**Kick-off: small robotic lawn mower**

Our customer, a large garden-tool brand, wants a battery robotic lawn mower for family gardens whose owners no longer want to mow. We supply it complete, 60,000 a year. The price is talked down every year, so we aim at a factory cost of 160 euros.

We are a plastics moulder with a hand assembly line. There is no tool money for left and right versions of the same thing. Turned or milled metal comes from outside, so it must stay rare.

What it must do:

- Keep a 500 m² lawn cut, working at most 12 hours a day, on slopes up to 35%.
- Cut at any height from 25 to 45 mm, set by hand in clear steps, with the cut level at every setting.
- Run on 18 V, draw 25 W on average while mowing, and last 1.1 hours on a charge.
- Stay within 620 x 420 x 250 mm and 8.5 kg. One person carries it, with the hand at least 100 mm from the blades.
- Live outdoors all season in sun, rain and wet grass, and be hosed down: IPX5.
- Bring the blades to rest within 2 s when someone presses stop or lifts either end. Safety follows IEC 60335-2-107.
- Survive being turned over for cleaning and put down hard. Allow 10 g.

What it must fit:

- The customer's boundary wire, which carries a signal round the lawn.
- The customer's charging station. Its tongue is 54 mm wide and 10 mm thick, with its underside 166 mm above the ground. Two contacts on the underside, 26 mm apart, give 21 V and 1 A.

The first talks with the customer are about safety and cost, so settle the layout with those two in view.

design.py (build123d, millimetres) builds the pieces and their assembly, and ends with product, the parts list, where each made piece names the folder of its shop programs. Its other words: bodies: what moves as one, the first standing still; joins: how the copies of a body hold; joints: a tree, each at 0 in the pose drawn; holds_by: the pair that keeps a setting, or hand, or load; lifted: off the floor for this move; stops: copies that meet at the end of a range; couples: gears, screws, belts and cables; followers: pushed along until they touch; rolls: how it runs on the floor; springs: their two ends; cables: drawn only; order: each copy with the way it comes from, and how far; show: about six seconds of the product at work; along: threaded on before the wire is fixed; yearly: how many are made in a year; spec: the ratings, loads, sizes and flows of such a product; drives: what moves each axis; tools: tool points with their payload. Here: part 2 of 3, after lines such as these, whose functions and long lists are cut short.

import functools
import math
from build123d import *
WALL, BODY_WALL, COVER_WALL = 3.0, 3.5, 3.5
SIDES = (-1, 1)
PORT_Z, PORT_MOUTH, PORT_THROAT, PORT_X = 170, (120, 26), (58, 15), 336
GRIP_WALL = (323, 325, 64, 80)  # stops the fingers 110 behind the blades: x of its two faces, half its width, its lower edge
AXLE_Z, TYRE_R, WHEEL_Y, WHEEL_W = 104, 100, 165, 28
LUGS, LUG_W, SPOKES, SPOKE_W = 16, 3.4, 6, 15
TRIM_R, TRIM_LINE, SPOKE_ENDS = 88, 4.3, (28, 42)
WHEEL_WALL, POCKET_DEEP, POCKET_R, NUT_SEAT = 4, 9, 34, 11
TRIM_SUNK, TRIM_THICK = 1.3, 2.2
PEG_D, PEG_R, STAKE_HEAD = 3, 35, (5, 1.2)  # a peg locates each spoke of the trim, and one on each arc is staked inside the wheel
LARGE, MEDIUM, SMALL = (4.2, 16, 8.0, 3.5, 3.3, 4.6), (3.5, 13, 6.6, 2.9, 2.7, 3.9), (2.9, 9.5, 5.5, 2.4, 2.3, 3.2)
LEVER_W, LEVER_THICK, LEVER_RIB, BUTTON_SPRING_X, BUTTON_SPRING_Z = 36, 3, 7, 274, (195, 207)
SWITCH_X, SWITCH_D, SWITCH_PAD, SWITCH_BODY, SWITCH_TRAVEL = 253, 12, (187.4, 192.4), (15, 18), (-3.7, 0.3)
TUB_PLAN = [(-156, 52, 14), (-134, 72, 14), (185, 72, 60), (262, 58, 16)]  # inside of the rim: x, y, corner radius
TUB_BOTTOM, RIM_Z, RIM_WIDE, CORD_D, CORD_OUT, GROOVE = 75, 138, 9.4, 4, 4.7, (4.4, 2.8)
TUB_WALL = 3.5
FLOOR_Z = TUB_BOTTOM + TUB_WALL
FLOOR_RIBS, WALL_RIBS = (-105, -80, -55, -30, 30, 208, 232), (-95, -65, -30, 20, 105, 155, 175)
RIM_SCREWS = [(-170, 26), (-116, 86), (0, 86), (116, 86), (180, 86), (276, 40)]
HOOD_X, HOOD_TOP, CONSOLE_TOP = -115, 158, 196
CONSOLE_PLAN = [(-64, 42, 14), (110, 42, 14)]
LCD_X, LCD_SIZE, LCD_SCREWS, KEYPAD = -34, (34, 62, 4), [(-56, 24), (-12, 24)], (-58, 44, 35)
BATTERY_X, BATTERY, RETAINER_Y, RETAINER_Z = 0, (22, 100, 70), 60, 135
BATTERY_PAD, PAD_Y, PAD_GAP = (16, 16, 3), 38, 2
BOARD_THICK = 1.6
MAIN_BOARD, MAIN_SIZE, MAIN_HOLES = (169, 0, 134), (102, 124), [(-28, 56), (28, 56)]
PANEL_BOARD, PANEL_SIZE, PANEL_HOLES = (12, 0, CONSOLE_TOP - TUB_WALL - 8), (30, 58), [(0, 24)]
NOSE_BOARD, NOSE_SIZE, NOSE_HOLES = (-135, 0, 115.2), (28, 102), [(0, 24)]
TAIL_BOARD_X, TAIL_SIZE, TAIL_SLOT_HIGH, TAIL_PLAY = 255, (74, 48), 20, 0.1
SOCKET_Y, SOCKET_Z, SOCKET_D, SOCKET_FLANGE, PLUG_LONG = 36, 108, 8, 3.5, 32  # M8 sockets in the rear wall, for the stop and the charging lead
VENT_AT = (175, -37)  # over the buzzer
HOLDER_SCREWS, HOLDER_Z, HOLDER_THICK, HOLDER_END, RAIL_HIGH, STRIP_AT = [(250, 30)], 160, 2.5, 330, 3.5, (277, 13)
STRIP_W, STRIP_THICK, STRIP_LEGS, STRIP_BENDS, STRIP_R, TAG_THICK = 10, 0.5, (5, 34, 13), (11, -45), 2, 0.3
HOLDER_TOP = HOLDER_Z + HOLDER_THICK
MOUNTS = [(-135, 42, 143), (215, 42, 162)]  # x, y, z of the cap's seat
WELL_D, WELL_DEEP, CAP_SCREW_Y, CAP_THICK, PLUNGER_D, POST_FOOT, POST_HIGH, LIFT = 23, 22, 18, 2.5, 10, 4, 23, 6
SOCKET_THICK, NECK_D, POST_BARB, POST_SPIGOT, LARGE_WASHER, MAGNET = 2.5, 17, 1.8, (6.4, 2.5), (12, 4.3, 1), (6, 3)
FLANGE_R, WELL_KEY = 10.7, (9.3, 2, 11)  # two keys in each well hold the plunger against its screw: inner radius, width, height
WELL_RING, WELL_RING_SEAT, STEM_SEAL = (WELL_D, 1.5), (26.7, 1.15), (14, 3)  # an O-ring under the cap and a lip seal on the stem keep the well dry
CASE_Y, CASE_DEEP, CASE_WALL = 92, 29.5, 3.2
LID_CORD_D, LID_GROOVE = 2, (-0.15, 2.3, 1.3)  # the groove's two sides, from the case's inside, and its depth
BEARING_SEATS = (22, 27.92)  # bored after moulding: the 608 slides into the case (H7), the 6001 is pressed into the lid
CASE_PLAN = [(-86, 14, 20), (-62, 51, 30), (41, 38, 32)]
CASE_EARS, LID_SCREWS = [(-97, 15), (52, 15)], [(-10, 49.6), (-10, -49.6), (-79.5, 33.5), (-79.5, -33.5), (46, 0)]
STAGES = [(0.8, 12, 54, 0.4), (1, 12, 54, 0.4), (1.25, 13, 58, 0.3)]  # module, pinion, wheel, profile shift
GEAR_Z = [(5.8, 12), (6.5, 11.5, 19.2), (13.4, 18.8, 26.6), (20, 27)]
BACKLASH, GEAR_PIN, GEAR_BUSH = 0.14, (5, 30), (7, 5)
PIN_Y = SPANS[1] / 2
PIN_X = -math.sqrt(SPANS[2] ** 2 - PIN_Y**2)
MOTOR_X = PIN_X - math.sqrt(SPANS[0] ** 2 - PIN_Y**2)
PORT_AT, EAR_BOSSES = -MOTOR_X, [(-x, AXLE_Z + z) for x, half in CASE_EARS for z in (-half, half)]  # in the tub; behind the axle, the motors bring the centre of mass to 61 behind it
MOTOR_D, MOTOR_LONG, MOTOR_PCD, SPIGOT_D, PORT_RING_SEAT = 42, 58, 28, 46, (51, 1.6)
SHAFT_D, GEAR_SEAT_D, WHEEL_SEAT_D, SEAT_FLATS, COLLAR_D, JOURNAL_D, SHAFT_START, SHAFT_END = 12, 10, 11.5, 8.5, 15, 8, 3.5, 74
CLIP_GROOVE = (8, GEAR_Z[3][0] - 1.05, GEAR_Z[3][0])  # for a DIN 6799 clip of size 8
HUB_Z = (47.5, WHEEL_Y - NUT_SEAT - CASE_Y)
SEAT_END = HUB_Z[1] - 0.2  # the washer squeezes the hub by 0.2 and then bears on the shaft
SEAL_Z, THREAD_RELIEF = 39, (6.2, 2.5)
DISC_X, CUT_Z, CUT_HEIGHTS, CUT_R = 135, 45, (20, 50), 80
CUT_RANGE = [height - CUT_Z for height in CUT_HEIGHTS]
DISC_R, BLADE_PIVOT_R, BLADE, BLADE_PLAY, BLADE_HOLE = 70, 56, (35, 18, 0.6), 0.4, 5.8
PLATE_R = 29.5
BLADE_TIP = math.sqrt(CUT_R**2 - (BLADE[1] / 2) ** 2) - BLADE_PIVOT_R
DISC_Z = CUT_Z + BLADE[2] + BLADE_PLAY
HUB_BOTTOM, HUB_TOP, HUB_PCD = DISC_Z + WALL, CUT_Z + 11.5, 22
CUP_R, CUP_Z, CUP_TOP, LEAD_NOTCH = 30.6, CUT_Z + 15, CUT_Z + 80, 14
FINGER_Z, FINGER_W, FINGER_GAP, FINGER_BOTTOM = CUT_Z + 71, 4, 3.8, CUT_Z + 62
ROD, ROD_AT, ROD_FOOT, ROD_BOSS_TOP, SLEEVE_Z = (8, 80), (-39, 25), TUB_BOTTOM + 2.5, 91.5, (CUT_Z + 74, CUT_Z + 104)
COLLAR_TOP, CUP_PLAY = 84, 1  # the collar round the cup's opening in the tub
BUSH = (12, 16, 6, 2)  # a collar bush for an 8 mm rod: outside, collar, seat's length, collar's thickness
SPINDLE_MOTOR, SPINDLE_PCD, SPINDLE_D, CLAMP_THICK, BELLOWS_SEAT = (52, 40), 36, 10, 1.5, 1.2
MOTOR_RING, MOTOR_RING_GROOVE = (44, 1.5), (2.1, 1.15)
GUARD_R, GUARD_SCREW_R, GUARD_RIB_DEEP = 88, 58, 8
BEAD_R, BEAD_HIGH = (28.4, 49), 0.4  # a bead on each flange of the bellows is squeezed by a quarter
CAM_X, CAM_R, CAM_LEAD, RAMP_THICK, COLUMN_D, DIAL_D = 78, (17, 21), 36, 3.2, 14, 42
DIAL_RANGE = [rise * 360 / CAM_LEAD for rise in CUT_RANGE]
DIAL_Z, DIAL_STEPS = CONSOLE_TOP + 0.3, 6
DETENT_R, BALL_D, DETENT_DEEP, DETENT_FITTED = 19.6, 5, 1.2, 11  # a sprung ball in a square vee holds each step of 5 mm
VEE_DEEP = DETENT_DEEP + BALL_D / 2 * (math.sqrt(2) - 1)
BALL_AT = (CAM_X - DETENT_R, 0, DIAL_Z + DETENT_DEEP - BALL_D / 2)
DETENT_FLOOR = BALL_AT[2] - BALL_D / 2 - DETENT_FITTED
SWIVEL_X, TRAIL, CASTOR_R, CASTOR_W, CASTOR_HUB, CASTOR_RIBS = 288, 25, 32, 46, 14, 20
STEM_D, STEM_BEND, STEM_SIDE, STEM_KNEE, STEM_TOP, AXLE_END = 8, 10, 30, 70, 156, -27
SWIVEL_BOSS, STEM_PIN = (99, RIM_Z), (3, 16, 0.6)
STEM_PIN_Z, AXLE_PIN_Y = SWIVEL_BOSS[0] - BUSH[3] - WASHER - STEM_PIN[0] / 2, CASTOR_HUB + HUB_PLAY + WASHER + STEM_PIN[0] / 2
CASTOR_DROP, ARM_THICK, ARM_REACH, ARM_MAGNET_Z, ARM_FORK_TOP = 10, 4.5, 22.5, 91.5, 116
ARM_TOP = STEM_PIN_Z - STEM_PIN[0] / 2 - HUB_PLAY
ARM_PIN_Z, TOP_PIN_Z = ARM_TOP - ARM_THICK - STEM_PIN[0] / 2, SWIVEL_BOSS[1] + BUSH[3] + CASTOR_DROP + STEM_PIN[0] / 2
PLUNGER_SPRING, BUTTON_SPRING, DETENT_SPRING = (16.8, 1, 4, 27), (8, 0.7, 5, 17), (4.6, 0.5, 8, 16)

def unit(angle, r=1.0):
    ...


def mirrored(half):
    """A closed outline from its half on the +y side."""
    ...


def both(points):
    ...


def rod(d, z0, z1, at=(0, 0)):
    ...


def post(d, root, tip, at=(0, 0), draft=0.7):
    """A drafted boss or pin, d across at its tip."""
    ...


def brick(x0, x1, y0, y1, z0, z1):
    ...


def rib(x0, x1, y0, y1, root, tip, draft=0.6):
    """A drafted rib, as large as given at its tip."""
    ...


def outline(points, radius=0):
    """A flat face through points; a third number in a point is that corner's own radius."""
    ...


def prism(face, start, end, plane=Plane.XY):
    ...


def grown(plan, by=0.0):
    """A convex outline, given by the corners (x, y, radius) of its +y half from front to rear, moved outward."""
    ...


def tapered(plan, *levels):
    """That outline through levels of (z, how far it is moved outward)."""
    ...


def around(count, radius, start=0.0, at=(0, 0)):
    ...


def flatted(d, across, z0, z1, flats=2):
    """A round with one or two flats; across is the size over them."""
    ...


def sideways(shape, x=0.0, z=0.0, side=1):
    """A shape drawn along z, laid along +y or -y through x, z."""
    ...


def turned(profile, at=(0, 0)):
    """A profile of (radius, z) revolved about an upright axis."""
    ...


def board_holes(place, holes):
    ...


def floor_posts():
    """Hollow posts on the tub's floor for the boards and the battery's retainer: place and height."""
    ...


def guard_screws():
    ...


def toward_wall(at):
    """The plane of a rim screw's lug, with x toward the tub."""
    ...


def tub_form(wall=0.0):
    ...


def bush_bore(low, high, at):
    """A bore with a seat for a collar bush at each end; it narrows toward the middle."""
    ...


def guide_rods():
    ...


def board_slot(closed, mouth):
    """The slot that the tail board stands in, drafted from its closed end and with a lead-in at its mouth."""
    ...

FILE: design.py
def make_lower_chassis():
    side_y, tail_x = TUB_PLAN[1][1] + 0.4, TUB_PLAN[-1][0]
    bx, by, _ = (v / 2 + 0.3 for v in BATTERY)
    pocket = [(BATTERY_X - bx, by, 2), (BATTERY_X + bx, by, 2)]
    low, high = SWIVEL_BOSS
    with BuildPart() as tub:
        add(tub_form())
        add(tapered(TUB_PLAN, (RIM_Z - 5.5, RIM_WIDE - 0.1), (RIM_Z, RIM_WIDE)))
        add([toward_wall(at) * post(9, RIM_Z, RIM_Z - 16).fuse(rib(0, 12.5, -1.2, 1.2, RIM_Z, RIM_Z - 15)) for at in both(RIM_SCREWS)])
        # Ports and screw bosses of the two gearboxes
        for side in SIDES:
            add(sideways(post(PORT_RING_SEAT[0] + 3, side_y - 0.4, CASE_Y), PORT_AT, AXLE_Z, side))
            add([sideways(post(8.6, side_y, CASE_Y), *at, side) for at in EAR_BOSSES])
        # Tail bracket with the swivel's boss; its rib also guides the drop arm
        add(prism(outline(mirrored([(tail_x + 8, 26), (SWIVEL_X + 11, 10)])), high - TUB_WALL, high))
        add(post(17, high, low, (SWIVEL_X, 0), 0.6))
        add(rib(tail_x + 0.5, SWIVEL_X - 7, -1.2, 1.2, high - 1, low + 1))
        add(tub_form(TUB_WALL), mode=Mode.SUBTRACT)
        # Inside: collar round the cutting unit, ribbed bosses of its rods, spigot of the cam, battery pocket, posts and the tail board's guides
        add(post(2 * (CUP_R + CUP_PLAY + 2.6), FLOOR_Z - 1, COLLAR_TOP, (DISC_X, 0)))
        for x, y in guide_rods():
            add([post(ROD[0] + 6.4, FLOOR_Z - 1, ROD_BOSS_TOP, (x, y)), rib(x - 26, x - 5, y - 1.1, y + 1.1, FLOOR_Z - 1, ROD_BOSS_TOP - 1),
                 rib(x - 2.1, x + 0.1, y, y + math.copysign(14, y), FLOOR_Z - 1, FLOOR_Z + 9.5), rib(x + 5, x + 18, y - 1.1, y + 1.1, FLOOR_Z - 1, COLLAR_TOP - 0.5)])
        add(post(15.4, FLOOR_Z - 1, FLOOR_Z + 8, (CAM_X, 0)))
        add(tapered(pocket, (FLOOR_Z - 1, 2.7), (FLOOR_Z + 26, 2.4)).cut(tapered(pocket, (FLOOR_Z - 2, 0), (FLOOR_Z + 27, 0.3))))
        add([rib(x - 1, x + 1, -reach, reach, FLOOR_Z - 1, FLOOR_Z + 12) for x in FLOOR_RIBS for reach in [TUB_PLAN[1][1] - max(x - TUB_PLAN[2][0], 0) * 0.18]])
        add([rib(x - 1, x + 1, side * (TUB_PLAN[1][1] - 7), side * (TUB_PLAN[1][1] + 0.4), FLOOR_Z - 1, RIM_Z - 8) for x in WALL_RIBS for side in SIDES])
        add([post(7, FLOOR_Z - 1, top, at, 1) for at, top in floor_posts()])
        add([post(7, FLOOR_Z - 1, FLOOR_Z + 10, at) for at in guard_screws()])
        add([rib(TAIL_BOARD_X - 2.4, tail_x + 0.5, side * (TAIL_SIZE[1] / 2 - 1.5), side * (TAIL_SIZE[1] / 2 + 2.2), FLOOR_Z - 1, FLOOR_Z + TAIL_SLOT_HIGH) for side in SIDES])
        # Holes, and the groove of the sealing cord
        add(board_slot(FLOOR_Z, FLOOR_Z + TAIL_SLOT_HIGH), mode=Mode.SUBTRACT)
        add(tapered(TUB_PLAN, (RIM_Z - GROOVE[1], CORD_OUT + GROOVE[0] / 2), (RIM_Z, CORD_OUT + GROOVE[0] / 2)).cut(
            tapered(TUB_PLAN, (RIM_Z - 4, CORD_OUT - GROOVE[0] / 2), (RIM_Z + 1, CORD_OUT - GROOVE[0] / 2))), mode=Mode.SUBTRACT)
        add([post(2 * (CUP_R + CUP_PLAY), COLLAR_TOP, TUB_BOTTOM, (DISC_X, 0)), post(10.5, TUB_BOTTOM, FLOOR_Z + 5.5, (CAM_X, 0))], mode=Mode.SUBTRACT)
        add(rib(DISC_X - CUP_R - 5, DISC_X - CUP_R + 3, -FINGER_W / 2 - 1, FINGER_W / 2 + 1, COLLAR_TOP, FINGER_BOTTOM + CUT_RANGE[0] - 1), mode=Mode.SUBTRACT)
        bore = ROD[0] / 2 - 0.035
        add([turned([(0, ROD_FOOT), (bore, ROD_FOOT), (bore, ROD_BOSS_TOP - 0.6), (bore + 0.6, ROD_BOSS_TOP), (0, ROD_BOSS_TOP)], at) for at in guide_rods()], mode=Mode.SUBTRACT)
        add([*[post(3.6, TUB_BOTTOM, top - 12, at, 1) for at, top in floor_posts()], *[rod(SMALL[4], top - 10, top, at) for at, top in floor_posts()],
             *[rod(MEDIUM[4], TUB_BOTTOM, FLOOR_Z + 8, at) for at in guard_screws()], *[post(LARGE[4] - 0.15, RIM_Z, RIM_Z - 14, at, 0.6) for at in both(RIM_SCREWS)]], mode=Mode.SUBTRACT)
        for side in SIDES:
            add([*[sideways(post(d, CASE_Y, end, draft=0.55), PORT_AT, AXLE_Z, side) for d, end in ((SPIGOT_D + 0.2, side_y - 3), (PORT_RING_SEAT[0], CASE_Y - PORT_RING_SEAT[1]))],
                 *[sideways(post(LARGE[4] - 0.25, CASE_Y, side_y + 2, draft=0.6), *at, side) for at in EAR_BOSSES]], mode=Mode.SUBTRACT)
        add([Plane.YZ * post(SOCKET_D + 0.25, tail_x + 4, tail_x - 2, (side * SOCKET_Y, SOCKET_Z)) for side in SIDES], mode=Mode.SUBTRACT)
        add(bush_bore(low, high, (SWIVEL_X, 0)), mode=Mode.SUBTRACT)
    return tub.part


def hood_form(wall=0.0):
    """The hood over the boards with the console on it, or with a wall the room in them."""
    plan = [(HOOD_X - 2, TUB_PLAN[1][1], 14), *TUB_PLAN[2:]]
    hood = tapered(plan, (RIM_Z - wall - 1 if wall else RIM_Z + 1, 0.7 - wall), (HOOD_TOP - 2 - wall / 2, 0.1 - wall), (HOOD_TOP - wall, -1.9 - wall / 2))
    return hood.fuse(tapered(CONSOLE_PLAN, (HOOD_TOP - 2 - wall, 2.2 - wall), (CONSOLE_TOP - 1.5 - wall / 1.5, 1 - wall), (CONSOLE_TOP - wall, -0.5 - wall / 1.5)))

def make_upper_chassis():
    mounts = both(MOUNTS)
    cap_screws = [(x, y + side * CAP_SCREW_Y, z) for x, y, z in mounts for side in SIDES]
    roof, lid = HOOD_TOP - TUB_WALL, CONSOLE_TOP - TUB_WALL
    console_screws, board_top = both(LCD_SCREWS) + board_holes(PANEL_BOARD, PANEL_HOLES), FLOOR_Z + TAIL_SIZE[0] + 2 * TAIL_PLAY
    key_r, key_w, key_high = WELL_KEY
    with BuildPart() as upper:
        add(prism(grown(TUB_PLAN, RIM_WIDE), RIM_Z, RIM_Z + TUB_WALL))
        add([toward_wall(at) * rod(9.4, RIM_Z, RIM_Z + TUB_WALL).fuse(brick(0, 8, -4.7, 4.7, RIM_Z, RIM_Z + TUB_WALL)) for at in both(RIM_SCREWS)])
        add(tapered(TUB_PLAN, (RIM_Z - 2.5, -0.7), (RIM_Z, -0.3)).cut(tapered(TUB_PLAN, (RIM_Z - 3, -2.1), (RIM_Z, -2.2))))
        add(hood_form())
        add(hood_form(TUB_WALL), mode=Mode.SUBTRACT)
        # Two notched ribs hold the top of the tail board
        add([rib(TAIL_BOARD_X - 3.5, TUB_PLAN[-1][0] - 2, y - 1, y + 1, roof + 1, board_top - 6) for y in (-8, 8)])
        add(board_slot(board_top, board_top - 6), mode=Mode.SUBTRACT)
        # Wells of the plungers and of the dial's detent, bosses, and the ribs that carry the contact holder
        add([post(WELL_D + 4.4, z, z - WELL_DEEP - 2, (x, y)) for x, y, z in mounts])
        add([post(WELL_D + 7.6, z - 4.5, z, (x, y)) for x, y, z in mounts])
        add([rib(x - 1.2, x + 1.2, y - CAP_SCREW_Y, y + CAP_SCREW_Y, z - 1, z - 9) for x, y, z in mounts])
        add([post(6.4, z, z - 10, (x, y)) for x, y, z in cap_screws])
        add([post(6.4, HOLDER_Z, HOLDER_Z - 10, at) for at in both(HOLDER_SCREWS)])
        add([rib(x + 6.5, x + 9, y - 5, y + 5, HOOD_TOP - 1, HOLDER_Z) for x, y in both(HOLDER_SCREWS)])
        add(post(BALL_D + 3.6, lid + 1, DETENT_FLOOR - 2, BALL_AT[:2]))
        add([post(5.6, lid + 1, lid - 8, at) for at in console_screws])
        add(post(COLUMN_D + 7, lid + 1, lid - 5, (CAM_X, 0)))
        add([*[post(WELL_D - 0.5, z, z - WELL_DEEP, (x, y)) for x, y, z in mounts], *[rod(SMALL[4], z - 8.2, z, (x, y)) for x, y, z in cap_screws],
             *[rod(SMALL[4], HOLDER_Z - 8.2, HOLDER_Z, at) for at in both(HOLDER_SCREWS)], *[rod(LARGE[5], RIM_Z, RIM_Z + TUB_WALL, at) for at in both(RIM_SCREWS)],
             post(BALL_D + 0.05, CONSOLE_TOP, DETENT_FLOOR, BALL_AT[:2], 0.55),
             *[rod(SMALL[4], lid - 8, lid + 0.6, at) for at in console_screws]], mode=Mode.SUBTRACT)
        add([rod(WELL_RING_SEAT[0], z - WELL_RING_SEAT[1], z, (x, y)) for x, y, z in mounts], mode=Mode.SUBTRACT)
        add([rib(x - key_w / 2, x + key_w / 2, y + side * key_r, y + side * (WELL_D / 2 + 0.5), z - WELL_DEEP - 0.5, z - WELL_DEEP + key_high) for x, y, z in mounts for side in SIDES])
        # Bore and O-ring seat of the height column, its scale, the display's window, the keypad's recess and tail slot, and the vent
        add([rod(COLUMN_D + 0.3, lid - 5, CONSOLE_TOP, (CAM_X, 0)), rod(COLUMN_D + 3.3, CONSOLE_TOP - 2.6, CONSOLE_TOP, (CAM_X, 0))], mode=Mode.SUBTRACT)
        add([Pos(CAM_X, 0) * Rot(Z=(DIAL_RANGE[1] - DIAL_RANGE[0]) * (k / DIAL_STEPS - 0.5)) * brick(DIAL_D / 2 + 2, DIAL_D / 2 + 7 - 2 * (k % 2), -0.6, 0.6, CONSOLE_TOP - 0.4, CONSOLE_TOP) for k in range(DIAL_STEPS + 1)], mode=Mode.SUBTRACT)
        add(prism(keypad_plan(0.3), CONSOLE_TOP - 0.6, CONSOLE_TOP), mode=Mode.SUBTRACT)
        add([brick(LCD_X - 13, LCD_X + 13, -25, 25, lid, CONSOLE_TOP), brick(KEYPAD[1] - 10, KEYPAD[1] - 7, -8, 8, lid, CONSOLE_TOP),
             rod(6.1, roof, HOOD_TOP, VENT_AT)], mode=Mode.SUBTRACT)
    return upper.part


def keypad_plan(by=0.0):
    return grown([(KEYPAD[0], KEYPAD[2], 8), (KEYPAD[1], KEYPAD[2], 8)], by)


def make_battery_retainer():
    """z from the posts that it stands on."""
    half, top, wall = BATTERY[1] / 2 + 0.4, FLOOR_Z + BATTERY[2] + PAD_GAP - RETAINER_Z, 2.5
    with BuildPart() as retainer:
        section = [(half, top), (half + 0.4, 0), (RETAINER_Y + 5, 0), (RETAINER_Y + 5, wall), (half + wall + 0.4, wall), (half + wall, top + wall)]
        section += [(-y, z) for y, z in section[::-1]]
        plan = Solid.make_loft([Wire.make_polygon([(-w, -70, z), (w, -70, z), (w, 70, z), (-w, 70, z)]) for z, w in ((0, 9), (top + wall, 8.7))], ruled=True)
        add(prism(outline(section), -10, 10, Plane.YZ))
        add(plan, mode=Mode.INTERSECT)
        add([rod(SMALL[5], 0, wall, at) for at in both([(0, RETAINER_Y)])], mode=Mode.SUBTRACT)
    return retainer.part


def make_contact_holder():
    top, (sx, sy), end, half = HOLDER_TOP, STRIP_AT, HOLDER_END, PORT_THROAT[0] / 2 + 2
    lane = STRIP_W / 2 + 1.2
    ramp = outline([(end + 1, HOLDER_Z + 0.3), (end - 12, top + RAIL_HIGH + 0.5), (end + 1, top + RAIL_HIGH + 0.5)])
    with BuildPart() as holder:
        add(prism(outline(mirrored([(HOLDER_SCREWS[0][0] - 7, half + 5), (270, half + 5), (285, half + 3), (end, half + 3)]), 2), HOLDER_Z, top))
        # Three rails carry the station's tongue, which climbs them by a ramp; two cheeks line the opening
        add([rib(sx - 3, end - 2, y - 1, y + 1, top - 1, top + RAIL_HIGH) for y in (-sy - lane - 2, 0, sy + lane + 2)])
        add(prism(ramp, -half + 1, half - 1, Plane.XZ), mode=Mode.SUBTRACT)
        add([rib(257, end - 2, side * half, side * (half + 2), top - 1, top + 12) for side in SIDES])
        add([post(6, top - 1, top - 11, at) for at in both([STRIP_AT])])
        # The wall that stops the fingers at the grip; the strips' windows notch its upper edge
        front, back, wide, low = GRIP_WALL
        add(rib(front, back, -wide, wide, HOLDER_Z + 1, low))
        # The strips' ends dip into windows, where nothing can catch under them; the lead passes down through the plate
        add([brick(end - 15, end + 1, side * (sy - lane), side * (sy + lane), HOLDER_Z - 4, top) for side in SIDES], mode=Mode.SUBTRACT)
        add([rod(6, HOLDER_Z, top, (sx - 8, 0)), *[rod(SMALL[5], HOLDER_Z, top, at) for at in both(HOLDER_SCREWS)],
             *[post(SMALL[4] - 0.1, top, top - 9.3, at, 0.6) for at in both([STRIP_AT])]], mode=Mode.SUBTRACT)
    return holder.part


def make_charging_strip():
    """The origin is under its screw hole."""
    (flat, *legs), t, r = STRIP_LEGS, STRIP_THICK, STRIP_R
    with BuildPart() as strip:
        with BuildSketch(Plane.XZ):
            with BuildLine():
                path = Line((-6, t / 2), (flat, t / 2))
                for turn, length in zip(STRIP_BENDS, legs):
                    bend = JernArc(path @ 1, path % 1, r + t / 2, turn)
                    path = Line(bend @ 1, bend @ 1 + (bend % 1) * length)
            trace(line_width=t)
        extrude(amount=STRIP_W / 2, both=True)
        Cylinder(SMALL[5] / 2, 4 * t, mode=Mode.SUBTRACT)
    return strip.part


def circuit_board(size, holes):
    with BuildPart() as board:
        with BuildSketch():
            Rectangle(*size)
            for at in both(holes):
                with Locations(at):
                    Circle(SMALL[5] / 2, mode=Mode.SUBTRACT)
        extrude(amount=BOARD_THICK)
    return board.part


def make_main_board():
    return circuit_board(MAIN_SIZE, MAIN_HOLES)


def make_nose_board():
    return circuit_board(NOSE_SIZE, NOSE_HOLES)


def make_tail_board():
    """Its x points down in the mower."""
    return circuit_board(TAIL_SIZE, [])


def make_panel_board():
    return circuit_board(PANEL_SIZE, PANEL_HOLES)


# ---- Wheel gearbox


def gear_outline(module, teeth, shift):
    """Involute teeth of 20 degrees, one of them on +x."""
    pitch, pressure = module * teeth / 2, math.radians(20)
    base, root, tip = pitch * math.cos(pressure), pitch + module * (shift - 1.25), pitch + module * (shift + 0.95)
    involute = lambda r: math.tan(a := math.acos(min(base / r, 1))) - a
    thick = (math.pi / 2 + 2 * shift * math.tan(pressure) - BACKLASH / 2) / teeth + involute(pitch)
    start = base if base > root + 0.1 else root
    radii = [start + (tip - start) * t for t in (0, 0.4, 1)]
    edges = []
    for k in range(teeth):
        at = lambda r, side, k=k: Vector(unit(360 * k / teeth + side * math.degrees(thick - involute(r)), r))
        edges += [Edge.make_three_point_arc(*[at(r, -1) for r in radii]), Edge.make_line(at(tip, -1), at(tip, 1)),
                  Edge.make_three_point_arc(*[at(r, 1) for r in radii[::-1]])]
        gap = [at(radii[0], 1), *([at(root, 1), at(root, -1, k + 1)] if root < start else []), at(radii[0], -1, k + 1)]
        edges += [Edge.make_line(a, b) for a, b in zip(gap, gap[1:])]
    return Face(Wire(edges))


def pinion_outline(stage):
    module, teeth, _, shift = STAGES[stage]
    return gear_outline(module, teeth, shift)


def wheel_outline(stage):
    module, _, teeth, shift = STAGES[stage]
    return gear_outline(module, teeth, -shift)


def pinion_bore():
    return flatted(4.04, 3.54, *GEAR_Z[0], 1)


def make_motor_pinion():
    with BuildPart() as pinion:
        add(prism(pinion_outline(0), *GEAR_Z[0]))
        add(pinion_bore(), mode=Mode.SUBTRACT)
    return pinion.part


def make_first_gear():
    """The wheel of the first stage and the pinion of the second in one piece."""
    (module, _, teeth, shift), (low, middle, high) = STAGES[0], GEAR_Z[1]
    with BuildPart() as gear:
        add(prism(wheel_outline(0), low, middle))
        add(prism(pinion_outline(1), middle, high))
        add(rod(8, high, high + 0.4))
        add([turned([(4.6, low), (module * (teeth / 2 - shift - 1.25) - 2.2, low), (module * (teeth / 2 - shift - 1.25) - 2.6, middle - 2.6), (5, middle - 2.6)]),
             rod(GEAR_PIN[0] + 0.12, low, high + 1)], mode=Mode.SUBTRACT)
    return gear.part


def second_gear_holes(bore=GEAR_BUSH[0]):
    low, _, high = GEAR_Z[2]
    return [rod(bore, low, high), *[rod(8, low, high, at) for at in around(6, 17)]]


def make_second_gear():
    """The wheel of the second stage and the pinion of the third in one piece."""
    low, middle, high = GEAR_Z[2]
    with BuildPart() as gear:
        add(prism(wheel_outline(1), low, middle))
        add(prism(pinion_outline(2), middle, high))
        add(second_gear_holes(), mode=Mode.SUBTRACT)
    return gear.part


def output_gear_holes():
    return [flatted(GEAR_SEAT_D - 0.03, SEAT_FLATS, *GEAR_Z[3]), *[rod(14, *GEAR_Z[3], at) for at in around(6, 20, 30)]]


def make_output_gear():
    with BuildPart() as gear:
        add(prism(wheel_outline(2), *GEAR_Z[3]))
        add(output_gear_holes(), mode=Mode.SUBTRACT)
    return gear.part


def shaft_profile():
    """(radius, z) from the inner end: 608 journal, gear seat, collar, 6001 journal and seal land, wheel seat, M8 thread."""
    j, s, c, d, w = JOURNAL_D / 2, GEAR_SEAT_D / 2, COLLAR_D / 2, SHAFT_D / 2, WHEEL_SEAT_D / 2
    neck, relief = THREAD_RELIEF
    return [(j - 0.5, SHAFT_START), (j, SHAFT_START + 0.5), (j, 10), (s - 0.4, 10), (s, 10.4), (s, GEAR_Z[3][1]), (c, GEAR_Z[3][1]), (c, CASE_DEEP), (d, CASE_DEEP),
            (d, HUB_Z[0] - 0.8), (w, HUB_Z[0]), (w, SEAT_END - 0.4), (w - 0.4, SEAT_END),
            (neck / 2, SEAT_END), (neck / 2, SEAT_END + relief), (4, SEAT_END + relief), (4, SHAFT_END - 0.8), (3.2, SHAFT_END)]


def make_wheel_shaft():
    with BuildPart() as shaft:
        add(turned([(0, SHAFT_START), *shaft_profile(), (0, SHAFT_END)]))
        add([brick(side * SEAT_FLATS / 2, side * 9, -9, 9, z0, z1) for side in SIDES for z0, z1 in ((9, GEAR_Z[3][1]), (HUB_Z[0], HUB_Z[1]))], mode=Mode.SUBTRACT)
        add(rod(COLLAR_D, *CLIP_GROOVE[1:]).cut(rod(*CLIP_GROOVE)), mode=Mode.SUBTRACT)
    return shaft.part


def gear_pins():
    """Place, and the faces between which its gear runs, of each pin."""
    return [((PIN_X, side * PIN_Y), low - 0.2, high + room) for side, (low, _, high), room in zip(SIDES, GEAR_Z[1:3], (0.6, 0.2))]


def motor_screws():
    return around(4, MOTOR_PCD / 2, 45, (MOTOR_X, 0))


def make_gear_case():
    with BuildPart() as case:
        add(tapered(CASE_PLAN, (0, CASE_WALL + 0.35), (CASE_DEEP, CASE_WALL)))
        add([post(6.6, 0, CASE_DEEP, at) for at in LID_SCREWS])
        add([Pos(x, y) * rod(11, 0, 3.5).fuse(brick(0, -math.copysign(13, x), -5.5, 5.5, 0, 3.5)) for x, y in both(CASE_EARS)])
        add(tapered(CASE_PLAN, (WALL, -0.4), (CASE_DEEP, 0)), mode=Mode.SUBTRACT)
        add([post(26.6, WALL, 10.5), *[post(9, WALL, low, at) for at, low, _ in gear_pins()]])
        add(turned([(MOTOR_D / 2 + 0.2, 0), (SPIGOT_D / 2, 0), (SPIGOT_D / 2 - 0.05, -4.4), (SPIGOT_D / 2 - 0.5, -5), (MOTOR_D / 2 + 0.3, -5)], (MOTOR_X, 0)))
        add([turned([(0, 2.2), (9, 2.2), (9, WALL), (BEARING_SEATS[0] / 2, WALL), (BEARING_SEATS[0] / 2, 10), (11.5, 10.5), (0, 10.5)]), rod(14.1, 0, WALL, (MOTOR_X, 0)),
             *[rod(3.3, 0, WALL, at) for at in motor_screws()], *[rod(GEAR_PIN[0] - 0.05, 1.2, low, at) for at, low, _ in gear_pins()],
             *[rod(SMALL[4], CASE_DEEP - 7.2, CASE_DEEP, at) for at in LID_SCREWS], *[post(3, 0, CASE_DEEP - 9, at, 0.9) for at in LID_SCREWS],
             *[rod(LARGE[5], 0, 3.5, at) for at in both(CASE_EARS)]], mode=Mode.SUBTRACT)
    return case.part


def make_gear_lid():
    z, seal, seat = CASE_DEEP, SEAL_Z, BEARING_SEATS[1] / 2
    inner, outer, deep = LID_GROOVE
    with BuildPart() as lid:
        add(prism(grown(CASE_PLAN, CASE_WALL + 0.5), z, z + WALL))
        add([rod(8, z, z + WALL, at) for at in LID_SCREWS])
        add(prism(grown(CASE_PLAN, outer), z, z + deep).cut(prism(grown(CASE_PLAN, inner), z, z + deep)), mode=Mode.SUBTRACT)
        add(tapered(CASE_PLAN, (z - 2, -0.5), (z, inner)).cut(tapered(CASE_PLAN, (z - 2, -1.8), (z, -2))))
        add([post(8.4, z, high, at) for at, _, high in gear_pins()])
        add(turned([(0, z), (16.8, z), (16.6, seal), (13.7, seal + 1.5), (13.5, seal + 7.3), (0, seal + 7.3)]))
        add([turned([(0, z), (14.4, z), (seat, z + 0.4), (seat, z + 8), (12, z + 8), (12, z + 8.4), (9.5, z + 8.4), (9.5, seal), (10.9, seal), (10.9, seal + 6.8), (11.4, seal + 7.3), (0, seal + 7.3)]),
             *[rod(GEAR_PIN[0] + 0.05, high, GEAR_PIN[1] + 1.3, at) for at, _, high in gear_pins()], *[rod(SMALL[5], z, z + WALL, at) for at in LID_SCREWS]], mode=Mode.SUBTRACT)
    return lid.part


# ---- Wheels, z outward from the outer face


def pocket_form(wall=0.0):
    """The hollow between two spokes, about +x."""
    rims = []
    for z, r0, r1, half in ((0.5, POCKET_R, TRIM_R - TRIM_LINE - 0.6, SPOKE_W / 2 + TRIM_LINE + 0.6), (-POCKET_DEEP, POCKET_R + 8, TRIM_R - 13, SPOKE_W / 2 + 9)):
        r0, r1, half, z = r0 - 0.6 * wall, r1 + 0.6 * wall, half - 0.7 * wall, z - 0.85 * wall
        inner, outer = ([Vector(*unit(way * (180 / SPOKES - math.degrees(math.asin(half / r))), r), z) for way in (-1, 0, 1)] for r in (r0, r1))
        face = Face(Wire([Edge.make_three_point_arc(*outer), Edge.make_line(outer[2], inner[2]), Edge.make_three_point_arc(*inner[::-1]), Edge.make_line(inner[0], outer[0])]))
        rims.append(face.fillet_2d(2, face.vertices()).outer_wire())
    return Solid.make_loft(rims, ruled=True)


def pockets(wall=0.0):
    return [Rot(Z=(k + 0.5) * 360 / SPOKES) * pocket_form(wall) for k in range(SPOKES)]


def wheel_trim_plan(play=0.0):
    """One line round the rim and round each spoke; the spoke on +x is filled."""
    wide, long = SPOKE_W + 2 * TRIM_LINE + 2 * play, TRIM_R - 2
    with BuildSketch() as plan:
        Circle(TRIM_R + play)
        Circle(TRIM_R - TRIM_LINE - play, mode=Mode.SUBTRACT)
        for k in range(SPOKES):
            with Locations(Rot(Z=360 * k / SPOKES)):
                add(outline([(SPOKE_ENDS[0] - play, -wide / 2, 0.45 * wide), (long, -wide / 2), (long, wide / 2), (SPOKE_ENDS[0] - play, wide / 2, 0.45 * wide)]))
        for k in range(1, SPOKES):
            half = SPOKE_W / 2 - play
            with Locations(Rot(Z=360 * k / SPOKES)):
                add(outline([(SPOKE_ENDS[1] + play, -half, 0.9 * half), (TYRE_R, -half), (TYRE_R, half), (SPOKE_ENDS[1] + play, half, 0.9 * half)]), mode=Mode.SUBTRACT)
        fillet([v for v in plan.vertices() if abs(math.hypot(v.X, v.Y) - TRIM_R - play) < 0.01 and v.X < TRIM_R - 1], 4)
    return plan.face()


def wheel_room(wall):
    """The open inner side of a wheel."""
    r = TYRE_R - wall
    return turned([(12 + wall * 1.08, -wall), (90, -wall), (r - 0.1, -3.5 - wall * 0.7), (r + 0.3, -WHEEL_W - 1), (0, -WHEEL_W - 1), (0, -NUT_SEAT - wall * 0.9), (11.75 + wall * 1.08, -NUT_SEAT - wall * 0.9)]).cut(*pockets(wall))


def lug_form(inner):
    """A tread lug on +x; the two rows meet at the parting line."""
    middle, high = -WHEEL_W / 2, AXLE_Z - TYRE_R
    end = -WHEEL_W + 0.5 if inner else -2
    shape = lambda z, less: Wire.make_polygon([(TYRE_R - 3, -LUG_W / 2 - 0.4 + less, z), (TYRE_R + high - less - 0.02, -LUG_W / 2 + 0.4 + less, z),
                                               (TYRE_R + high - less - 0.02, LUG_W / 2 - 0.4 - less, z), (TYRE_R - 3, LUG_W / 2 + 0.4 - less, z)])
    return Solid.make_loft([shape(middle, 0), shape(end, 0.2)], ruled=True)


def trim_stakes():
    return around(SPOKES, TRIM_R - TRIM_LINE / 2, 180 / SPOKES)


def make_drive_wheel():
    hub_end = HUB_Z[0] + CASE_Y - WHEEL_Y
    with BuildPart() as wheel:
        add(turned([(0, -NUT_SEAT), (11.7, -NUT_SEAT), (12, -1), (13, 0), (TRIM_R + 1, 0), (TRIM_R + 2.5, 1), (TRIM_R + 5, 0.8), (TYRE_R - 2.2, -1.8), (TYRE_R - 0.3, -4.5),
                    (TYRE_R, -WHEEL_W / 2), (TYRE_R - 0.3, -WHEEL_W), (0, -WHEEL_W)]))
        add(wheel_room(WHEEL_WALL), mode=Mode.SUBTRACT)
        add(pockets(), mode=Mode.SUBTRACT)
        add([Rot(Z=360 * (k + (1 - inner) / 2) / LUGS) * lug_form(inner) for k in range(LUGS) for inner in (0, 1)])
        # Hub with two flats, the labyrinth ring round the gearbox's nose, and ribs
        add([post(18, -NUT_SEAT - 1, hub_end), turned([(14, -NUT_SEAT - 2), (14.2, -WHEEL_W), (15.8, -WHEEL_W), (16, -NUT_SEAT - 2)])])
        add([Rot(Z=360 * k / SPOKES) * rib(15.2, TYRE_R - 2.5, -1, 1, -3, WALL - WHEEL_W) for k in range(SPOKES)])
        add([post(6.4, -3, -7, at) for at in around(SPOKES, PEG_R)])
        add(flatted(WHEEL_SEAT_D + 0.1, SEAT_FLATS + 0.1, hub_end, 0), mode=Mode.SUBTRACT)
        add(prism(wheel_trim_plan(0.15), -TRIM_SUNK, 0.01), mode=Mode.SUBTRACT)
        add([*[rod(PEG_D - 0.08, -5.4, 0, at) for at in around(SPOKES, PEG_R)], *[rod(PEG_D + 0.2, -WHEEL_WALL, 0, at) for at in trim_stakes()]], mode=Mode.SUBTRACT)
        add([post(STAKE_HEAD[0] + 0.8, -WHEEL_W, -WHEEL_WALL, at) for at in trim_stakes()], mode=Mode.SUBTRACT)
    return wheel.part


def make_wheel_back():
    """The disc that closes a wheel's inner side."""
    with BuildPart() as back:
        add(turned([(16.2, -WHEEL_W), (TYRE_R - WHEEL_WALL + 0.1, -WHEEL_W), (TYRE_R - WHEEL_WALL, WALL - WHEEL_W), (16.2, WALL - WHEEL_W)]))
    return back.part


def staked_peg():
    r, head, high = PEG_D / 2, STAKE_HEAD[0] / 2, STAKE_HEAD[1]
    return [(0, -TRIM_SUNK), (r + 0.03, -TRIM_SUNK), (r, -WHEEL_WALL), (head, -WHEEL_WALL), (head, -WHEEL_WALL - high / 2), (r, -WHEEL_WALL - high), (0, -WHEEL_WALL - high)]


def make_wheel_trim(peg=None):
    """As staked, or with another profile of the pegs on its arcs."""
    with BuildPart() as trim:
        add(prism(wheel_trim_plan(), -TRIM_SUNK, TRIM_THICK - TRIM_SUNK))
        add([turned([(0, -1), (PEG_D / 2, -1), (PEG_D / 2, -4.1), (PEG_D / 2 - 0.3, -4.9), (0, -4.9)], at) for at in around(SPOKES, PEG_R)])
        add([turned(peg or staked_peg(), at) for at in trim_stakes()])
    return trim.part


def make_castor_half():
    """z from the wheel's middle."""
    r, w, bore = CASTOR_R, CASTOR_W / 2, STEM_D / 2 + 0.15
    with BuildPart() as half:
        with BuildSketch(Plane.XZ):
            with BuildLine():
                Polyline((r - 11, w), (13, w), (11, CASTOR_HUB), (bore, CASTOR_HUB), (bore + 0.15, 0), (7, 0), (7.2, CASTOR_HUB - 3), (13.2, CASTOR_HUB - 3), (15.2, w - 3), (r - 11.5, w - 3))
                ThreePointArc((r - 11.5, w - 3), (r - 6.6, w - 5), (r - 4.4, w - 10))
                Polyline((r - 4.4, w - 10), (r - 3, 0), (r, 0))
                RadiusArc((r, 0), (r - 1.6, w - 9), -70)
                ThreePointArc((r - 1.6, w - 9), (r - 4.6, w - 2.8), (r - 11, w))
            make_face()
        revolve(axis=Axis.Z)
        groove = prism(outline([(r + 1, 4), (r - 2.6, 14), (r - 6, w - 2.4), (r - 6, w + 1), (r + 1, w + 1)]), -1, 1, Plane.XZ) & rib(0, 2 * r, -0.5, 0.5, w + 2, 3, 0.8)
        add([Rot(Z=360 * k / CASTOR_RIBS) * groove for k in range(CASTOR_RIBS)], mode=Mode.SUBTRACT)
        # Pins and holes that locate the halves for welding
        add([post(1.2, 0, -1.6, at, 3) for at in around(2, r - 1.6, 45)])
        add([post(1.4, 0, 2, at, 3) for at in around(2, r - 1.6, -45)], mode=Mode.SUBTRACT)
    return half.part


def stem_corners():
    return [(0, 0, STEM_TOP), (0, 0, STEM_KNEE), (TRAIL, STEM_SIDE, STEM_KNEE), (TRAIL, STEM_SIDE, CASTOR_R), (TRAIL, AXLE_END, CASTOR_R)]


def stem_pins():
    """Places of the cross pins: under the swivel's bush, under the drop arm, at the top, and beside the wheel's hub."""
    across = Rot(Z=math.degrees(math.atan2(STEM_SIDE, TRAIL)))
    return [*[across * sideways(Location(), 0, z) for z in (STEM_PIN_Z, ARM_PIN_Z, TOP_PIN_Z)], Location((TRAIL, AXLE_PIN_Y, CASTOR_R), (0, 90, 0))]


def make_swivel_stem():
    with BuildPart() as stem:
        with BuildLine() as path:
            FilletPolyline(*stem_corners(), radius=STEM_BEND)
        with BuildSketch(Plane.XY.offset(STEM_TOP)):
            Circle(STEM_D / 2)
        sweep(path=path.line)
        add([place * rod(STEM_PIN[0], -5, 5) for place in stem_pins()], mode=Mode.SUBTRACT)
    return stem.part


def make_drop_arm():
    """About the swivel's axis. Its eye rides between two pins of the stem, and its fork on the rib of the tub."""
    low, front, half = ARM_TOP - ARM_THICK, -ARM_REACH, MAGNET[0] / 2 + 2
    with BuildPart() as arm:
        add([post(15, low, ARM_TOP), rib(front + 1, -5, -half + 0.5, half - 0.5, low, low + 3)])
        add(rib(front + 0.1, front + MAGNET[1] + 1.8, -half, half, low, ARM_MAGNET_Z + half))
        add([rib(front + 4, -11.5, side * 2.1, side * 4.1, low + 1, ARM_FORK_TOP) for side in SIDES])
        add([post(STEM_D + 0.3, ARM_TOP, low), Plane.YZ * rod(MAGNET[0] + 0.1, front - 1, front + MAGNET[1], (0, ARM_MAGNET_Z))], mode=Mode.SUBTRACT)
    return arm.part


# ---- Cutting unit, about the spindle's axis


def cup_web(at, turn, top):
    """A web from a guide to the cup's wall, which it meets so many degrees aside; both its halves are drafted from the rim."""
    start, end = Vector(at), Vector(unit(math.degrees(math.atan2(at[1], at[0])) + turn, CUP_R - 1.2))
    long, low = (end - start).length, CUT_Z + 65
    profile = [(5, SLEEVE_Z[0] + 0.5), (8.5, SLEEVE_Z[0] + 0.5), (long - 2.5, low), (long, low), (long, CUP_TOP), *([(long - 1, CUP_TOP + 3), (7.5, top)] if top > CUP_TOP else []), (5, top)]
    wedge = Solid.make_loft([Wire.make_polygon([(0, -w, z), (40, -w, z), (40, w, z), (0, w, z)]) for z, w in ((low - 1, 1.24), (CUP_TOP, 1.4), (CUP_TOP + 30, 1.1))], ruled=True)
    return Plane(start, x_dir=end - start) * (prism(outline(profile), -2, 2, Plane.XZ) & wedge).solid()


def make_motor_cup():
    eye_at = (ROD_AT[0], -ROD_AT[1])
    r, flare = CUP_R, (CUP_TOP - CUP_Z) * math.tan(math.radians(0.55))
    nose, reach = FINGER_W / 2, CAM_X - DISC_X + CAM_R[0]
    ring, (wide, deep) = sum(MOTOR_RING) / 2, MOTOR_RING_GROOVE
    with BuildPart() as cup:
        add(turned([(7.1, CUP_Z - BELLOWS_SEAT), (26.4, CUP_Z - BELLOWS_SEAT), (26.4, CUP_Z), (r - 0.5, CUP_Z), (r, CUP_Z + 0.5), (r + flare, CUP_TOP), (r + flare - WALL, CUP_TOP), (r - WALL, CUP_Z + WALL), (7.1, CUP_Z + WALL)]))
        # The sleeve stands on two webs, and the slotted eye on one
        add([post(BUSH[1] + over, CUP_TOP, end, ROD_AT, 0.6) for over, end in zip((1, 0.6), SLEEVE_Z)])
        add([cup_web(ROD_AT, turn, SLEEVE_Z[1] - 2) for turn in (-17, 17)])
        add([post(ROD[0] + 6, CUP_TOP, SLEEVE_Z[0], eye_at), cup_web(eye_at, 0, CUP_TOP)])
        add(bush_bore(*SLEEVE_Z, ROD_AT), mode=Mode.SUBTRACT)
        with BuildSketch(Plane.XY.offset(SLEEVE_Z[0])):
            with Locations(eye_at):
                SlotOverall(ROD[0] + 1.2, ROD[0] + 0.15, rotation=90)
        extrude(amount=CUP_TOP - SLEEVE_Z[0], mode=Mode.SUBTRACT)
        # Two fingers take the cam's ramp between them
        for tip, root, half, lean in ((FINGER_Z, CUP_TOP, nose, 0.1), (FINGER_Z - FINGER_GAP, FINGER_BOTTOM, nose - 0.05, -0.06)):
            finger = outline([(-half, tip, half - 0.05), (half, tip, half - 0.05), (half + lean, root), (-half - lean, root)])
            add(prism(finger, reach, 1 - r, Plane.YZ))
        add(rib(r - 5, r + 2, -5, 5, CUP_TOP, CUP_TOP - LEAD_NOTCH, 3), mode=Mode.SUBTRACT)  # notch for the motor's lead
        add(turned([(ring + i * wide / 2, CUP_Z + WALL - j * deep) for i, j in ((-1, 0), (1, 0), (1, 1), (-1, 1))]), mode=Mode.SUBTRACT)  # groove of the motor's O-ring
        add([rod(3.3, CUP_Z - 2, CUP_Z + WALL, at) for at in around(4, SPINDLE_PCD / 2, 45)], mode=Mode.SUBTRACT)
    return cup.part


def bellows_folds():
    """z from the bellows' lower face."""
    top, low = TUB_BOTTOM - CUP_Z, BELLOWS_SEAT
    return [(r, top + (low - top) * k / 4) for k, r in enumerate((44, 33, 44, 33, 42))]

def make_bellows():
    folds, top = bellows_folds(), TUB_BOTTOM - CUP_Z + BELLOWS_SEAT
    lower, upper = ([(r - 0.7, z), (r - 0.25, z + BEAD_HIGH), (r + 0.25, z + BEAD_HIGH), (r + 0.7, z)] for r, z in zip(BEAD_R, (BELLOWS_SEAT, top)))
    with BuildPart() as bellows:
        add(turned([(folds[0][0] - 1.7, top), *upper, (52, top), (52, top - BELLOWS_SEAT), *[(r + 1.7, z) for r, z in folds], (folds[-1][0] + 1.7, 0),
                    (26.6, 0), (26.6, BELLOWS_SEAT), *lower, *[(r - 1.7, z) for r, z in folds[::-1]]]))
    return bellows.part


def make_clamp_plate():
    with BuildPart() as plate:
        with BuildSketch():
            Circle(CUP_R)
            Circle(8, mode=Mode.SUBTRACT)
            with Locations(*around(4, SPINDLE_PCD / 2, 45)):
                Circle(1.7, mode=Mode.SUBTRACT)
        extrude(amount=CLAMP_THICK)
    return plate.part


def make_blade_guard():
    top, r = TUB_BOTTOM - BELLOWS_SEAT, GUARD_R
    with BuildPart() as guard:
        add(turned([(46, top), (r - 6, top), (r + 1.5, top - 7), (r + 2.5, 54), (r, 54), (r - 1, top - 8.2), (r - 7, top - 2.6), (46, top - 2.6)]))
        # A ring under the bellows' bead keeps it squeezed between the screws
        add(turned([(BEAD_R[1] + side * half, top - 2.6 - deep) for side, half, deep in ((-1, 1.1, 0), (-1, 0.9, GUARD_RIB_DEEP), (1, 0.9, GUARD_RIB_DEEP), (1, 1.1, 0))]))
        add([rod(9, top, TUB_BOTTOM, at) for at in around(4, GUARD_SCREW_R, 45)])
        add([rod(MEDIUM[5], top - 3, TUB_BOTTOM, at) for at in around(4, GUARD_SCREW_R, 45)], mode=Mode.SUBTRACT)
    return guard.part


def make_disc_hub():
    with BuildPart() as hub:
        add([rod(31, HUB_BOTTOM, HUB_BOTTOM + 5), rod(14, HUB_BOTTOM, HUB_TOP)])
        add([flatted(8.03, 7.03, HUB_BOTTOM, HUB_TOP, 1), *[rod(4, HUB_BOTTOM, HUB_TOP, at) for at in around(3, HUB_PCD / 2, 60)]], mode=Mode.SUBTRACT)
    return hub.part


def make_blade_disc():
    z = DISC_Z
    with BuildPart() as disc:
        add(turned([(6.5, z), (DISC_R, z), (DISC_R - 0.1, z + 6), (DISC_R - 2.2, z + 6), (DISC_R - 2.6, z + WALL), (26.2, z + WALL), (26, HUB_TOP - 0.5), (24.2, HUB_TOP - 0.5),
                    (24, z + WALL), (17.4, z + WALL), (17.2, z + WALL + 2), (15.8, z + WALL + 2), (15.6, z + WALL), (6.5, z + WALL)]))
        add([post(10.4, z + 1, z + 8.5, at) for at in around(3, BLADE_PIVOT_R)])
        add([Rot(Z=60 * k) * rib(25.5, BLADE_PIVOT_R - 4 if k % 2 == 0 else DISC_R - 2, -0.9, 0.9, z + 1, z + 5.5) for k in range(6)])
        add([*[rod(5, z, z + 7.2, at) for at in around(3, BLADE_PIVOT_R)], *[rod(4.4, z, z + WALL, at) for at in around(3, HUB_PCD / 2, 60)]], mode=Mode.SUBTRACT)
    return disc.part


def make_disc_plate():
    z = DISC_Z
    with BuildPart() as plate:
        add(turned([(6.5, z), (PLATE_R - 0.2, z), (PLATE_R, z - 4.5), (PLATE_R - 2, z - 4.5), (PLATE_R - 2.7, z - 2), (6.5, z - 2)]))
        add([rod(4.4, z - 2, z, at) for at in around(3, HUB_PCD / 2, 60)], mode=Mode.SUBTRACT)
    return plate.part


def blade_corners():
    long, wide, _ = BLADE
    return [(BLADE_TIP - long, -wide / 2), (BLADE_TIP, -wide / 2), (BLADE_TIP, wide / 2), (BLADE_TIP - long, wide / 2)]


def make_blade():
    """The origin is under its pivot hole; both long edges are ground."""
    long, wide, thick = BLADE
    bevel = thick / math.tan(math.radians(20))
    with BuildPart() as blade:
        add(prism(outline([(-wide / 2, 0), (wide / 2, 0), (wide / 2 - bevel, thick), (bevel - wide / 2, thick)]), BLADE_TIP - long, BLADE_TIP, Plane.YZ))
        Cylinder(BLADE_HOLE / 2, 4 * thick, mode=Mode.SUBTRACT)
    return blade.part


def make_blade_screw():
    """An M4 shoulder screw, head down; the shoulder's end is at z = 0."""
    # The maker adds a locking patch to the thread
    neck = -BLADE[2] - BLADE_PLAY
    with BuildPart() as screw:
        add(turned([(0, 6), (1.6, 6), (2, 5.6), (2, 1.3), (1.55, 1), (1.55, 0), (2.75, 0), (2.75, neck), (4.4, neck), (4.4, neck - 1.5), (3.6, neck - 2.3), (0, neck - 2.3)]))
        add(brick(-5, 5, -0.6, 0.6, neck - 3, neck - 1.1), mode=Mode.SUBTRACT)
    return screw.part


def ramp_z(angle):
    """Height of the cam's ramp; the finger stands at 0 degrees."""
    return FINGER_Z - 0.1 + CAM_LEAD * angle / 360


def ramp_stops():
    """The angles of the two walls that end the dial's travel."""
    beside = math.degrees(math.asin((FINGER_W / 2 + 0.1) / CAM_R[0]))
    return [end + side * beside for end, side in zip(DIAL_RANGE, SIDES)]


def under_ramp(outer, top, deep):
    """A helical solid from the column out to a radius; its top lies so far under the ramp."""
    first, last = (angle + side * 16 for angle, side in zip(ramp_stops(), SIDES))
    helix = lambda r: Edge.make_spline([Vector(*unit(a, r), ramp_z(a) - top) for a in (first + (last - first) * k / 36 for k in range(37))])
    return Solid.extrude(Face.make_surface_from_curves(helix(8.7), helix(outer)), (0, 0, -deep))


def make_height_cam():
    lid = CONSOLE_TOP - TUB_WALL
    with BuildPart() as cam:
        add(turned([(0, FLOOR_Z), (10.3, FLOOR_Z), (9, lid - 5.3), (COLUMN_D / 2 + 0.08, lid - 5.3), (COLUMN_D / 2 - 0.02, CONSOLE_TOP + 0.2), (COLUMN_D / 2 - 0.6, CONSOLE_TOP + 1), (0, CONSOLE_TOP + 1)]))
        add(flatted(9.6, 8, CONSOLE_TOP, CONSOLE_TOP + 7))
        # The ramp winds less than one turn; under it the column is drafted downward
        add(under_ramp(CAM_R[1], 0, RAMP_THICK))
        add(under_ramp(15, RAMP_THICK / 2, 60) & post(21.2, RIM_Z, FLOOR_Z))
        add([Rot(Z=angle) * rib(9, CAM_R[1] - 0.5, 0, side * 2.3, ramp_z(angle) - 1.5, ramp_z(angle) + 7.5) for angle, side in zip(ramp_stops(), SIDES)])
        add([turned([(0, FLOOR_Z), (7.95, FLOOR_Z), (6.6, lid - 8), (4.2, lid - 8), (4, CONSOLE_TOP - 2.5), (0, CONSOLE_TOP - 2.5)]), rod(SMALL[4], CONSOLE_TOP - 1, CONSOLE_TOP + 7)], mode=Mode.SUBTRACT)
    return cam.part


def make_height_dial():
    """z from its underside."""
    r = DIAL_D / 2
    with BuildPart() as dial:
        add(turned([(0, 0), (r, 0), (r - 0.6, 11), (r - 2, 12.5), (4.2, 12.5), (4, 8.7), (0, 8.7)]))
        add([post(7, 13, 2.6, at, 1) for at in around(9, r + 2.6, 20)], mode=Mode.SUBTRACT)
        add(turned([(8, 0), (r - 2.8, 0), (r - 3.3, 10.2), (8.15, 10.2)]), mode=Mode.SUBTRACT)
        add(Rot(Z=sum(DIAL_RANGE) / 2) * rib(7, r - 3, -0.8, 0.8, 12, 13.3))  # pointer
        notch = prism(outline([(-VEE_DEEP, 0), (VEE_DEEP, 0), (0, VEE_DEEP, 1)]), DETENT_R - 4, DETENT_R + 4, Plane.YZ)
        add([Rot(Z=180 + DIAL_RANGE[0] + (DIAL_RANGE[1] - DIAL_RANGE[0]) * k / DIAL_STEPS) * notch for k in range(DIAL_STEPS + 1)], mode=Mode.SUBTRACT)
        add([rod(COLUMN_D + 0.4, 0, 0.8), post(9.7, 0, 6.7, draft=0.8) & rib(-4.05, 4.05, -6, 6, 0, 6.7, 0.8), rod(SMALL[5], 0, 12)], mode=Mode.SUBTRACT)
    return dial.part


# ---- Springs and bought parts


def revolved(profile):
    with BuildPart() as part:
        add(turned(profile))
    return part.part


def tube(outer, bore, z0, z1):
    return revolved([(bore / 2, z0), (outer / 2, z0), (outer / 2, z1), (bore / 2, z1)])


def make_plunger_spring():
    return tube(PLUNGER_SPRING[0], PLUNGER_SPRING[0] - 2 * PLUNGER_SPRING[1], 0, WELL_DEEP - 3)


def make_button_spring():
    return tube(BUTTON_SPRING[0], BUTTON_SPRING[0] - 2 * BUTTON_SPRING[1], 0, BUTTON_SPRING_Z[1] - BUTTON_SPRING_Z[0])


def make_detent_spring():
    return tube(DETENT_SPRING[0], DETENT_SPRING[0] - 2 * DETENT_SPRING[1], 0, DETENT_FITTED)


def make_ball():
    with BuildPart() as ball:
        Sphere(BALL_D / 2)
    return ball.part


def make_e_clip():
    with BuildPart() as clip:
        add(rod(16, 0, 1))
        add([rod(CLIP_GROOVE[0], 0, 1), brick(0, 9, -3.5, 3.5, 0, 1)], mode=Mode.SUBTRACT)
    return clip.part


def make_solder_tag():
    with BuildPart() as tag:
        with BuildSketch():
            Circle(2.75)
            SlotCenterPoint((5.25, 0), (0, 0), 3)
            Circle(1.6, mode=Mode.SUBTRACT)
            with Locations((10.5, 0)):
                Circle(0.7, mode=Mode.SUBTRACT)
        extrude(amount=TAG_THICK)
    return tag.part


def make_stop_switch():
    """The origin is on the shoulder under its threaded bush."""
    (d, long), bush = SWITCH_BODY, SWITCH_PAD[1] - SWITCH_PAD[0] + 2.3
    return revolved([(0, -long), (d / 2, -long), (d / 2, 0), (SWITCH_D / 2, 0), (SWITCH_D / 2, bush), (2.55, bush), (2.55, -6), (0, -6)])


def make_switch_plunger():
    """The origin is at its tip."""
    return revolved([(0, -12), (2.5, -12), (2.5, -0.8), (1.2, 0), (0, 0)])


def make_panel_nut(d, across, high):
    with BuildPart() as nut:
        with BuildSketch():
            RegularPolygon(across / 2, 6, major_radius=False)
            Circle(d / 2, mode=Mode.SUBTRACT)
        extrude(amount=high)
    return nut.part


def make_socket():
    """An M8 socket to IEC 61076-2-104; the origin is on the face that seals on the wall."""
    r, top = SOCKET_D / 2, SOCKET_FLANGE
    return revolved([(0, -9), (r, -9), (r, 0), (6, 0), (6, top), (r, top), (r, top + 7), (2.8, top + 7), (2.8, top + 1), (0, top + 1)])


def make_plug():
    """Its mate, with a coupling nut; the origin is at its mouth."""
    return revolved([(SOCKET_D / 2, 0), (4.9, 0), (4.9, 11), (4.5, 11), (4.5, PLUG_LONG - 10), (3, PLUG_LONG), (0, PLUG_LONG), (0, 6), (SOCKET_D / 2, 6)])


def make_stem_seal():
    (d, high), r = STEM_SEAL, PLUNGER_D / 2
    return revolved([(r + 0.6, 0), (d / 2, 0), (d / 2, high), (d / 2 - 0.7, high), (d / 2 - 0.7, 0.9), (r + 0.9, 0.9), (r + 0.4, high - 0.3), (r - 0.1, high - 0.5)])


def make_magnet(d, high):
    return revolved([(0, 0), (d / 2, 0), (d / 2, high), (0, high)])


def make_battery_pad():
    with BuildPart() as pad:
        Box(*BATTERY_PAD, align=(Align.CENTER, Align.CENTER, Align.MIN))
    return pad.part


def make_screw(d, length, head, high, tip=0.8):
    """A pan head screw; tip is the length of its point in diameters."""
    point = d / 2 - 0.5 * tip * d
    return revolved([(0, -length), (point, -length), (d / 2, tip * d - length), (d / 2, 0), (head / 2, 0), (head / 2, 0.55 * high), (0.33 * head, high), (0, high)])


def make_lock_nut():
    with BuildPart() as nut:
        with BuildSketch():
            RegularPolygon(6.5, 6, major_radius=False)
        extrude(amount=6.8)
        add(turned([(0, 6.8), (6.1, 6.8), (5.2, 9.2), (0, 9.2)]))
        Cylinder(4, 30, mode=Mode.SUBTRACT)
    return nut.part


def make_dowel(d, length):
    return revolved([(0, 0), (0.4 * d, 0), (d / 2, d / 10), (d / 2, length - d / 10), (0.4 * d, length), (0, length)])


def make_spring_pin():
    d, long, wall = STEM_PIN
    with BuildPart() as pin:
        Cylinder(d / 2, long)
        chamfer(pin.edges().filter_by(GeomType.CIRCLE), wall, wall / 2)
        add([rod(d - 2 * wall, -long, long), brick(-0.18, 0.18, -d, 0, -long, long)], mode=Mode.SUBTRACT)
    return pin.part


def make_gear_bush():
    """A wrapped bush with a PTFE lining, for an H7 bore."""
    outer, long = GEAR_BUSH
    with BuildPart() as bush:
        add(turned([(GEAR_PIN[0] / 2, 0), (outer / 2 - 0.2, 0), (outer / 2, 0.6), (outer / 2, long - 0.6), (outer / 2 - 0.2, long), (GEAR_PIN[0] / 2, long)]))
        add(brick(-0.08, 0.08, -outer, 0, 0, long), mode=Mode.SUBTRACT)
    return bush.part


def make_collar_bush():
    """The origin is on top of its collar."""
    outer, collar, long, thick = BUSH
    r = STEM_D / 2 + 0.02
    return revolved([(r, 0.4 - thick), (r + 0.38, -thick), (collar / 2, -thick), (collar / 2, 0), (outer / 2, 0), (outer / 2, long - 0.4), (outer / 2 - 0.4, long), (r, long)])


def make_o_ring(bore, cord):
    with BuildPart() as o_ring:
        Torus((bore + cord) / 2, cord / 2)
    return o_ring.part


def make_shaft_seal():
    return revolved([(6, 4), (7.5, 1.2), (7.5, 0), (11, 0), (11, 7), (9.8, 7), (9.8, 1.5), (8.6, 1.5), (8.4, 6), (7, 6), (6, 4.6)])


def make_cord(plan, out, d):
    """An endless foam cord as it lies in its groove."""
    with BuildPart() as cord:
        path = grown(plan, out).outer_wire()
        with BuildSketch(Plane(path @ 0, z_dir=path % 0)):
            Circle(d / 2)
        sweep(path=path)
    return cord.part


def motor_can(d, long, pcd, shaft):
    """A brushless motor's fixed part; its face is at z = 0 and its shaft points to +z."""
    with BuildPart() as can:
        add(turned([(0, 2), (7, 2), (7, 0), (d / 2, 0), (d / 2, 10 - long), (d / 2 - 0.5, 10 - long), (d / 2 - 0.5, 3 - long), (d / 2 - 1.5, 2 - long), (8, 2 - long), (7, -long), (0, -long)]))
        add([rod(shaft + 0.1, 5 - long, 2), *[rod(3, -7, 0, at) for at in around(4, pcd / 2, 45)]], mode=Mode.SUBTRACT)
    return can.part


def make_wheel_motor_shaft():
    with BuildPart() as shaft:
        add([rod(4, 5.1 - MOTOR_LONG, GEAR_Z[0][0]), flatted(4, 3.5, *GEAR_Z[0], 1)])
    return shaft.part


def make_blade_motor_shaft():
    """Stepped down to a flatted end of 8 mm, so that the hub is clamped against a shoulder all round."""
    face = CUP_Z + WALL
    with BuildPart() as shaft:
        add([rod(SPINDLE_D, HUB_TOP, face + SPINDLE_MOTOR[1] - 5.1), flatted(8, 7, HUB_BOTTOM + 0.3, HUB_TOP, 1)])
        add(rod(4, HUB_BOTTOM, HUB_BOTTOM + 12), mode=Mode.SUBTRACT)
    return shaft.part


def make_battery():
    with BuildPart() as battery:
        Box(*BATTERY, align=(Align.CENTER, Align.CENTER, Align.MIN))
        fillet(battery.edges(), 2.5)
        add(brick(5, 12, -42, -24, BATTERY[2] - 16, BATTERY[2] - 6), mode=Mode.SUBTRACT)
    return battery.part
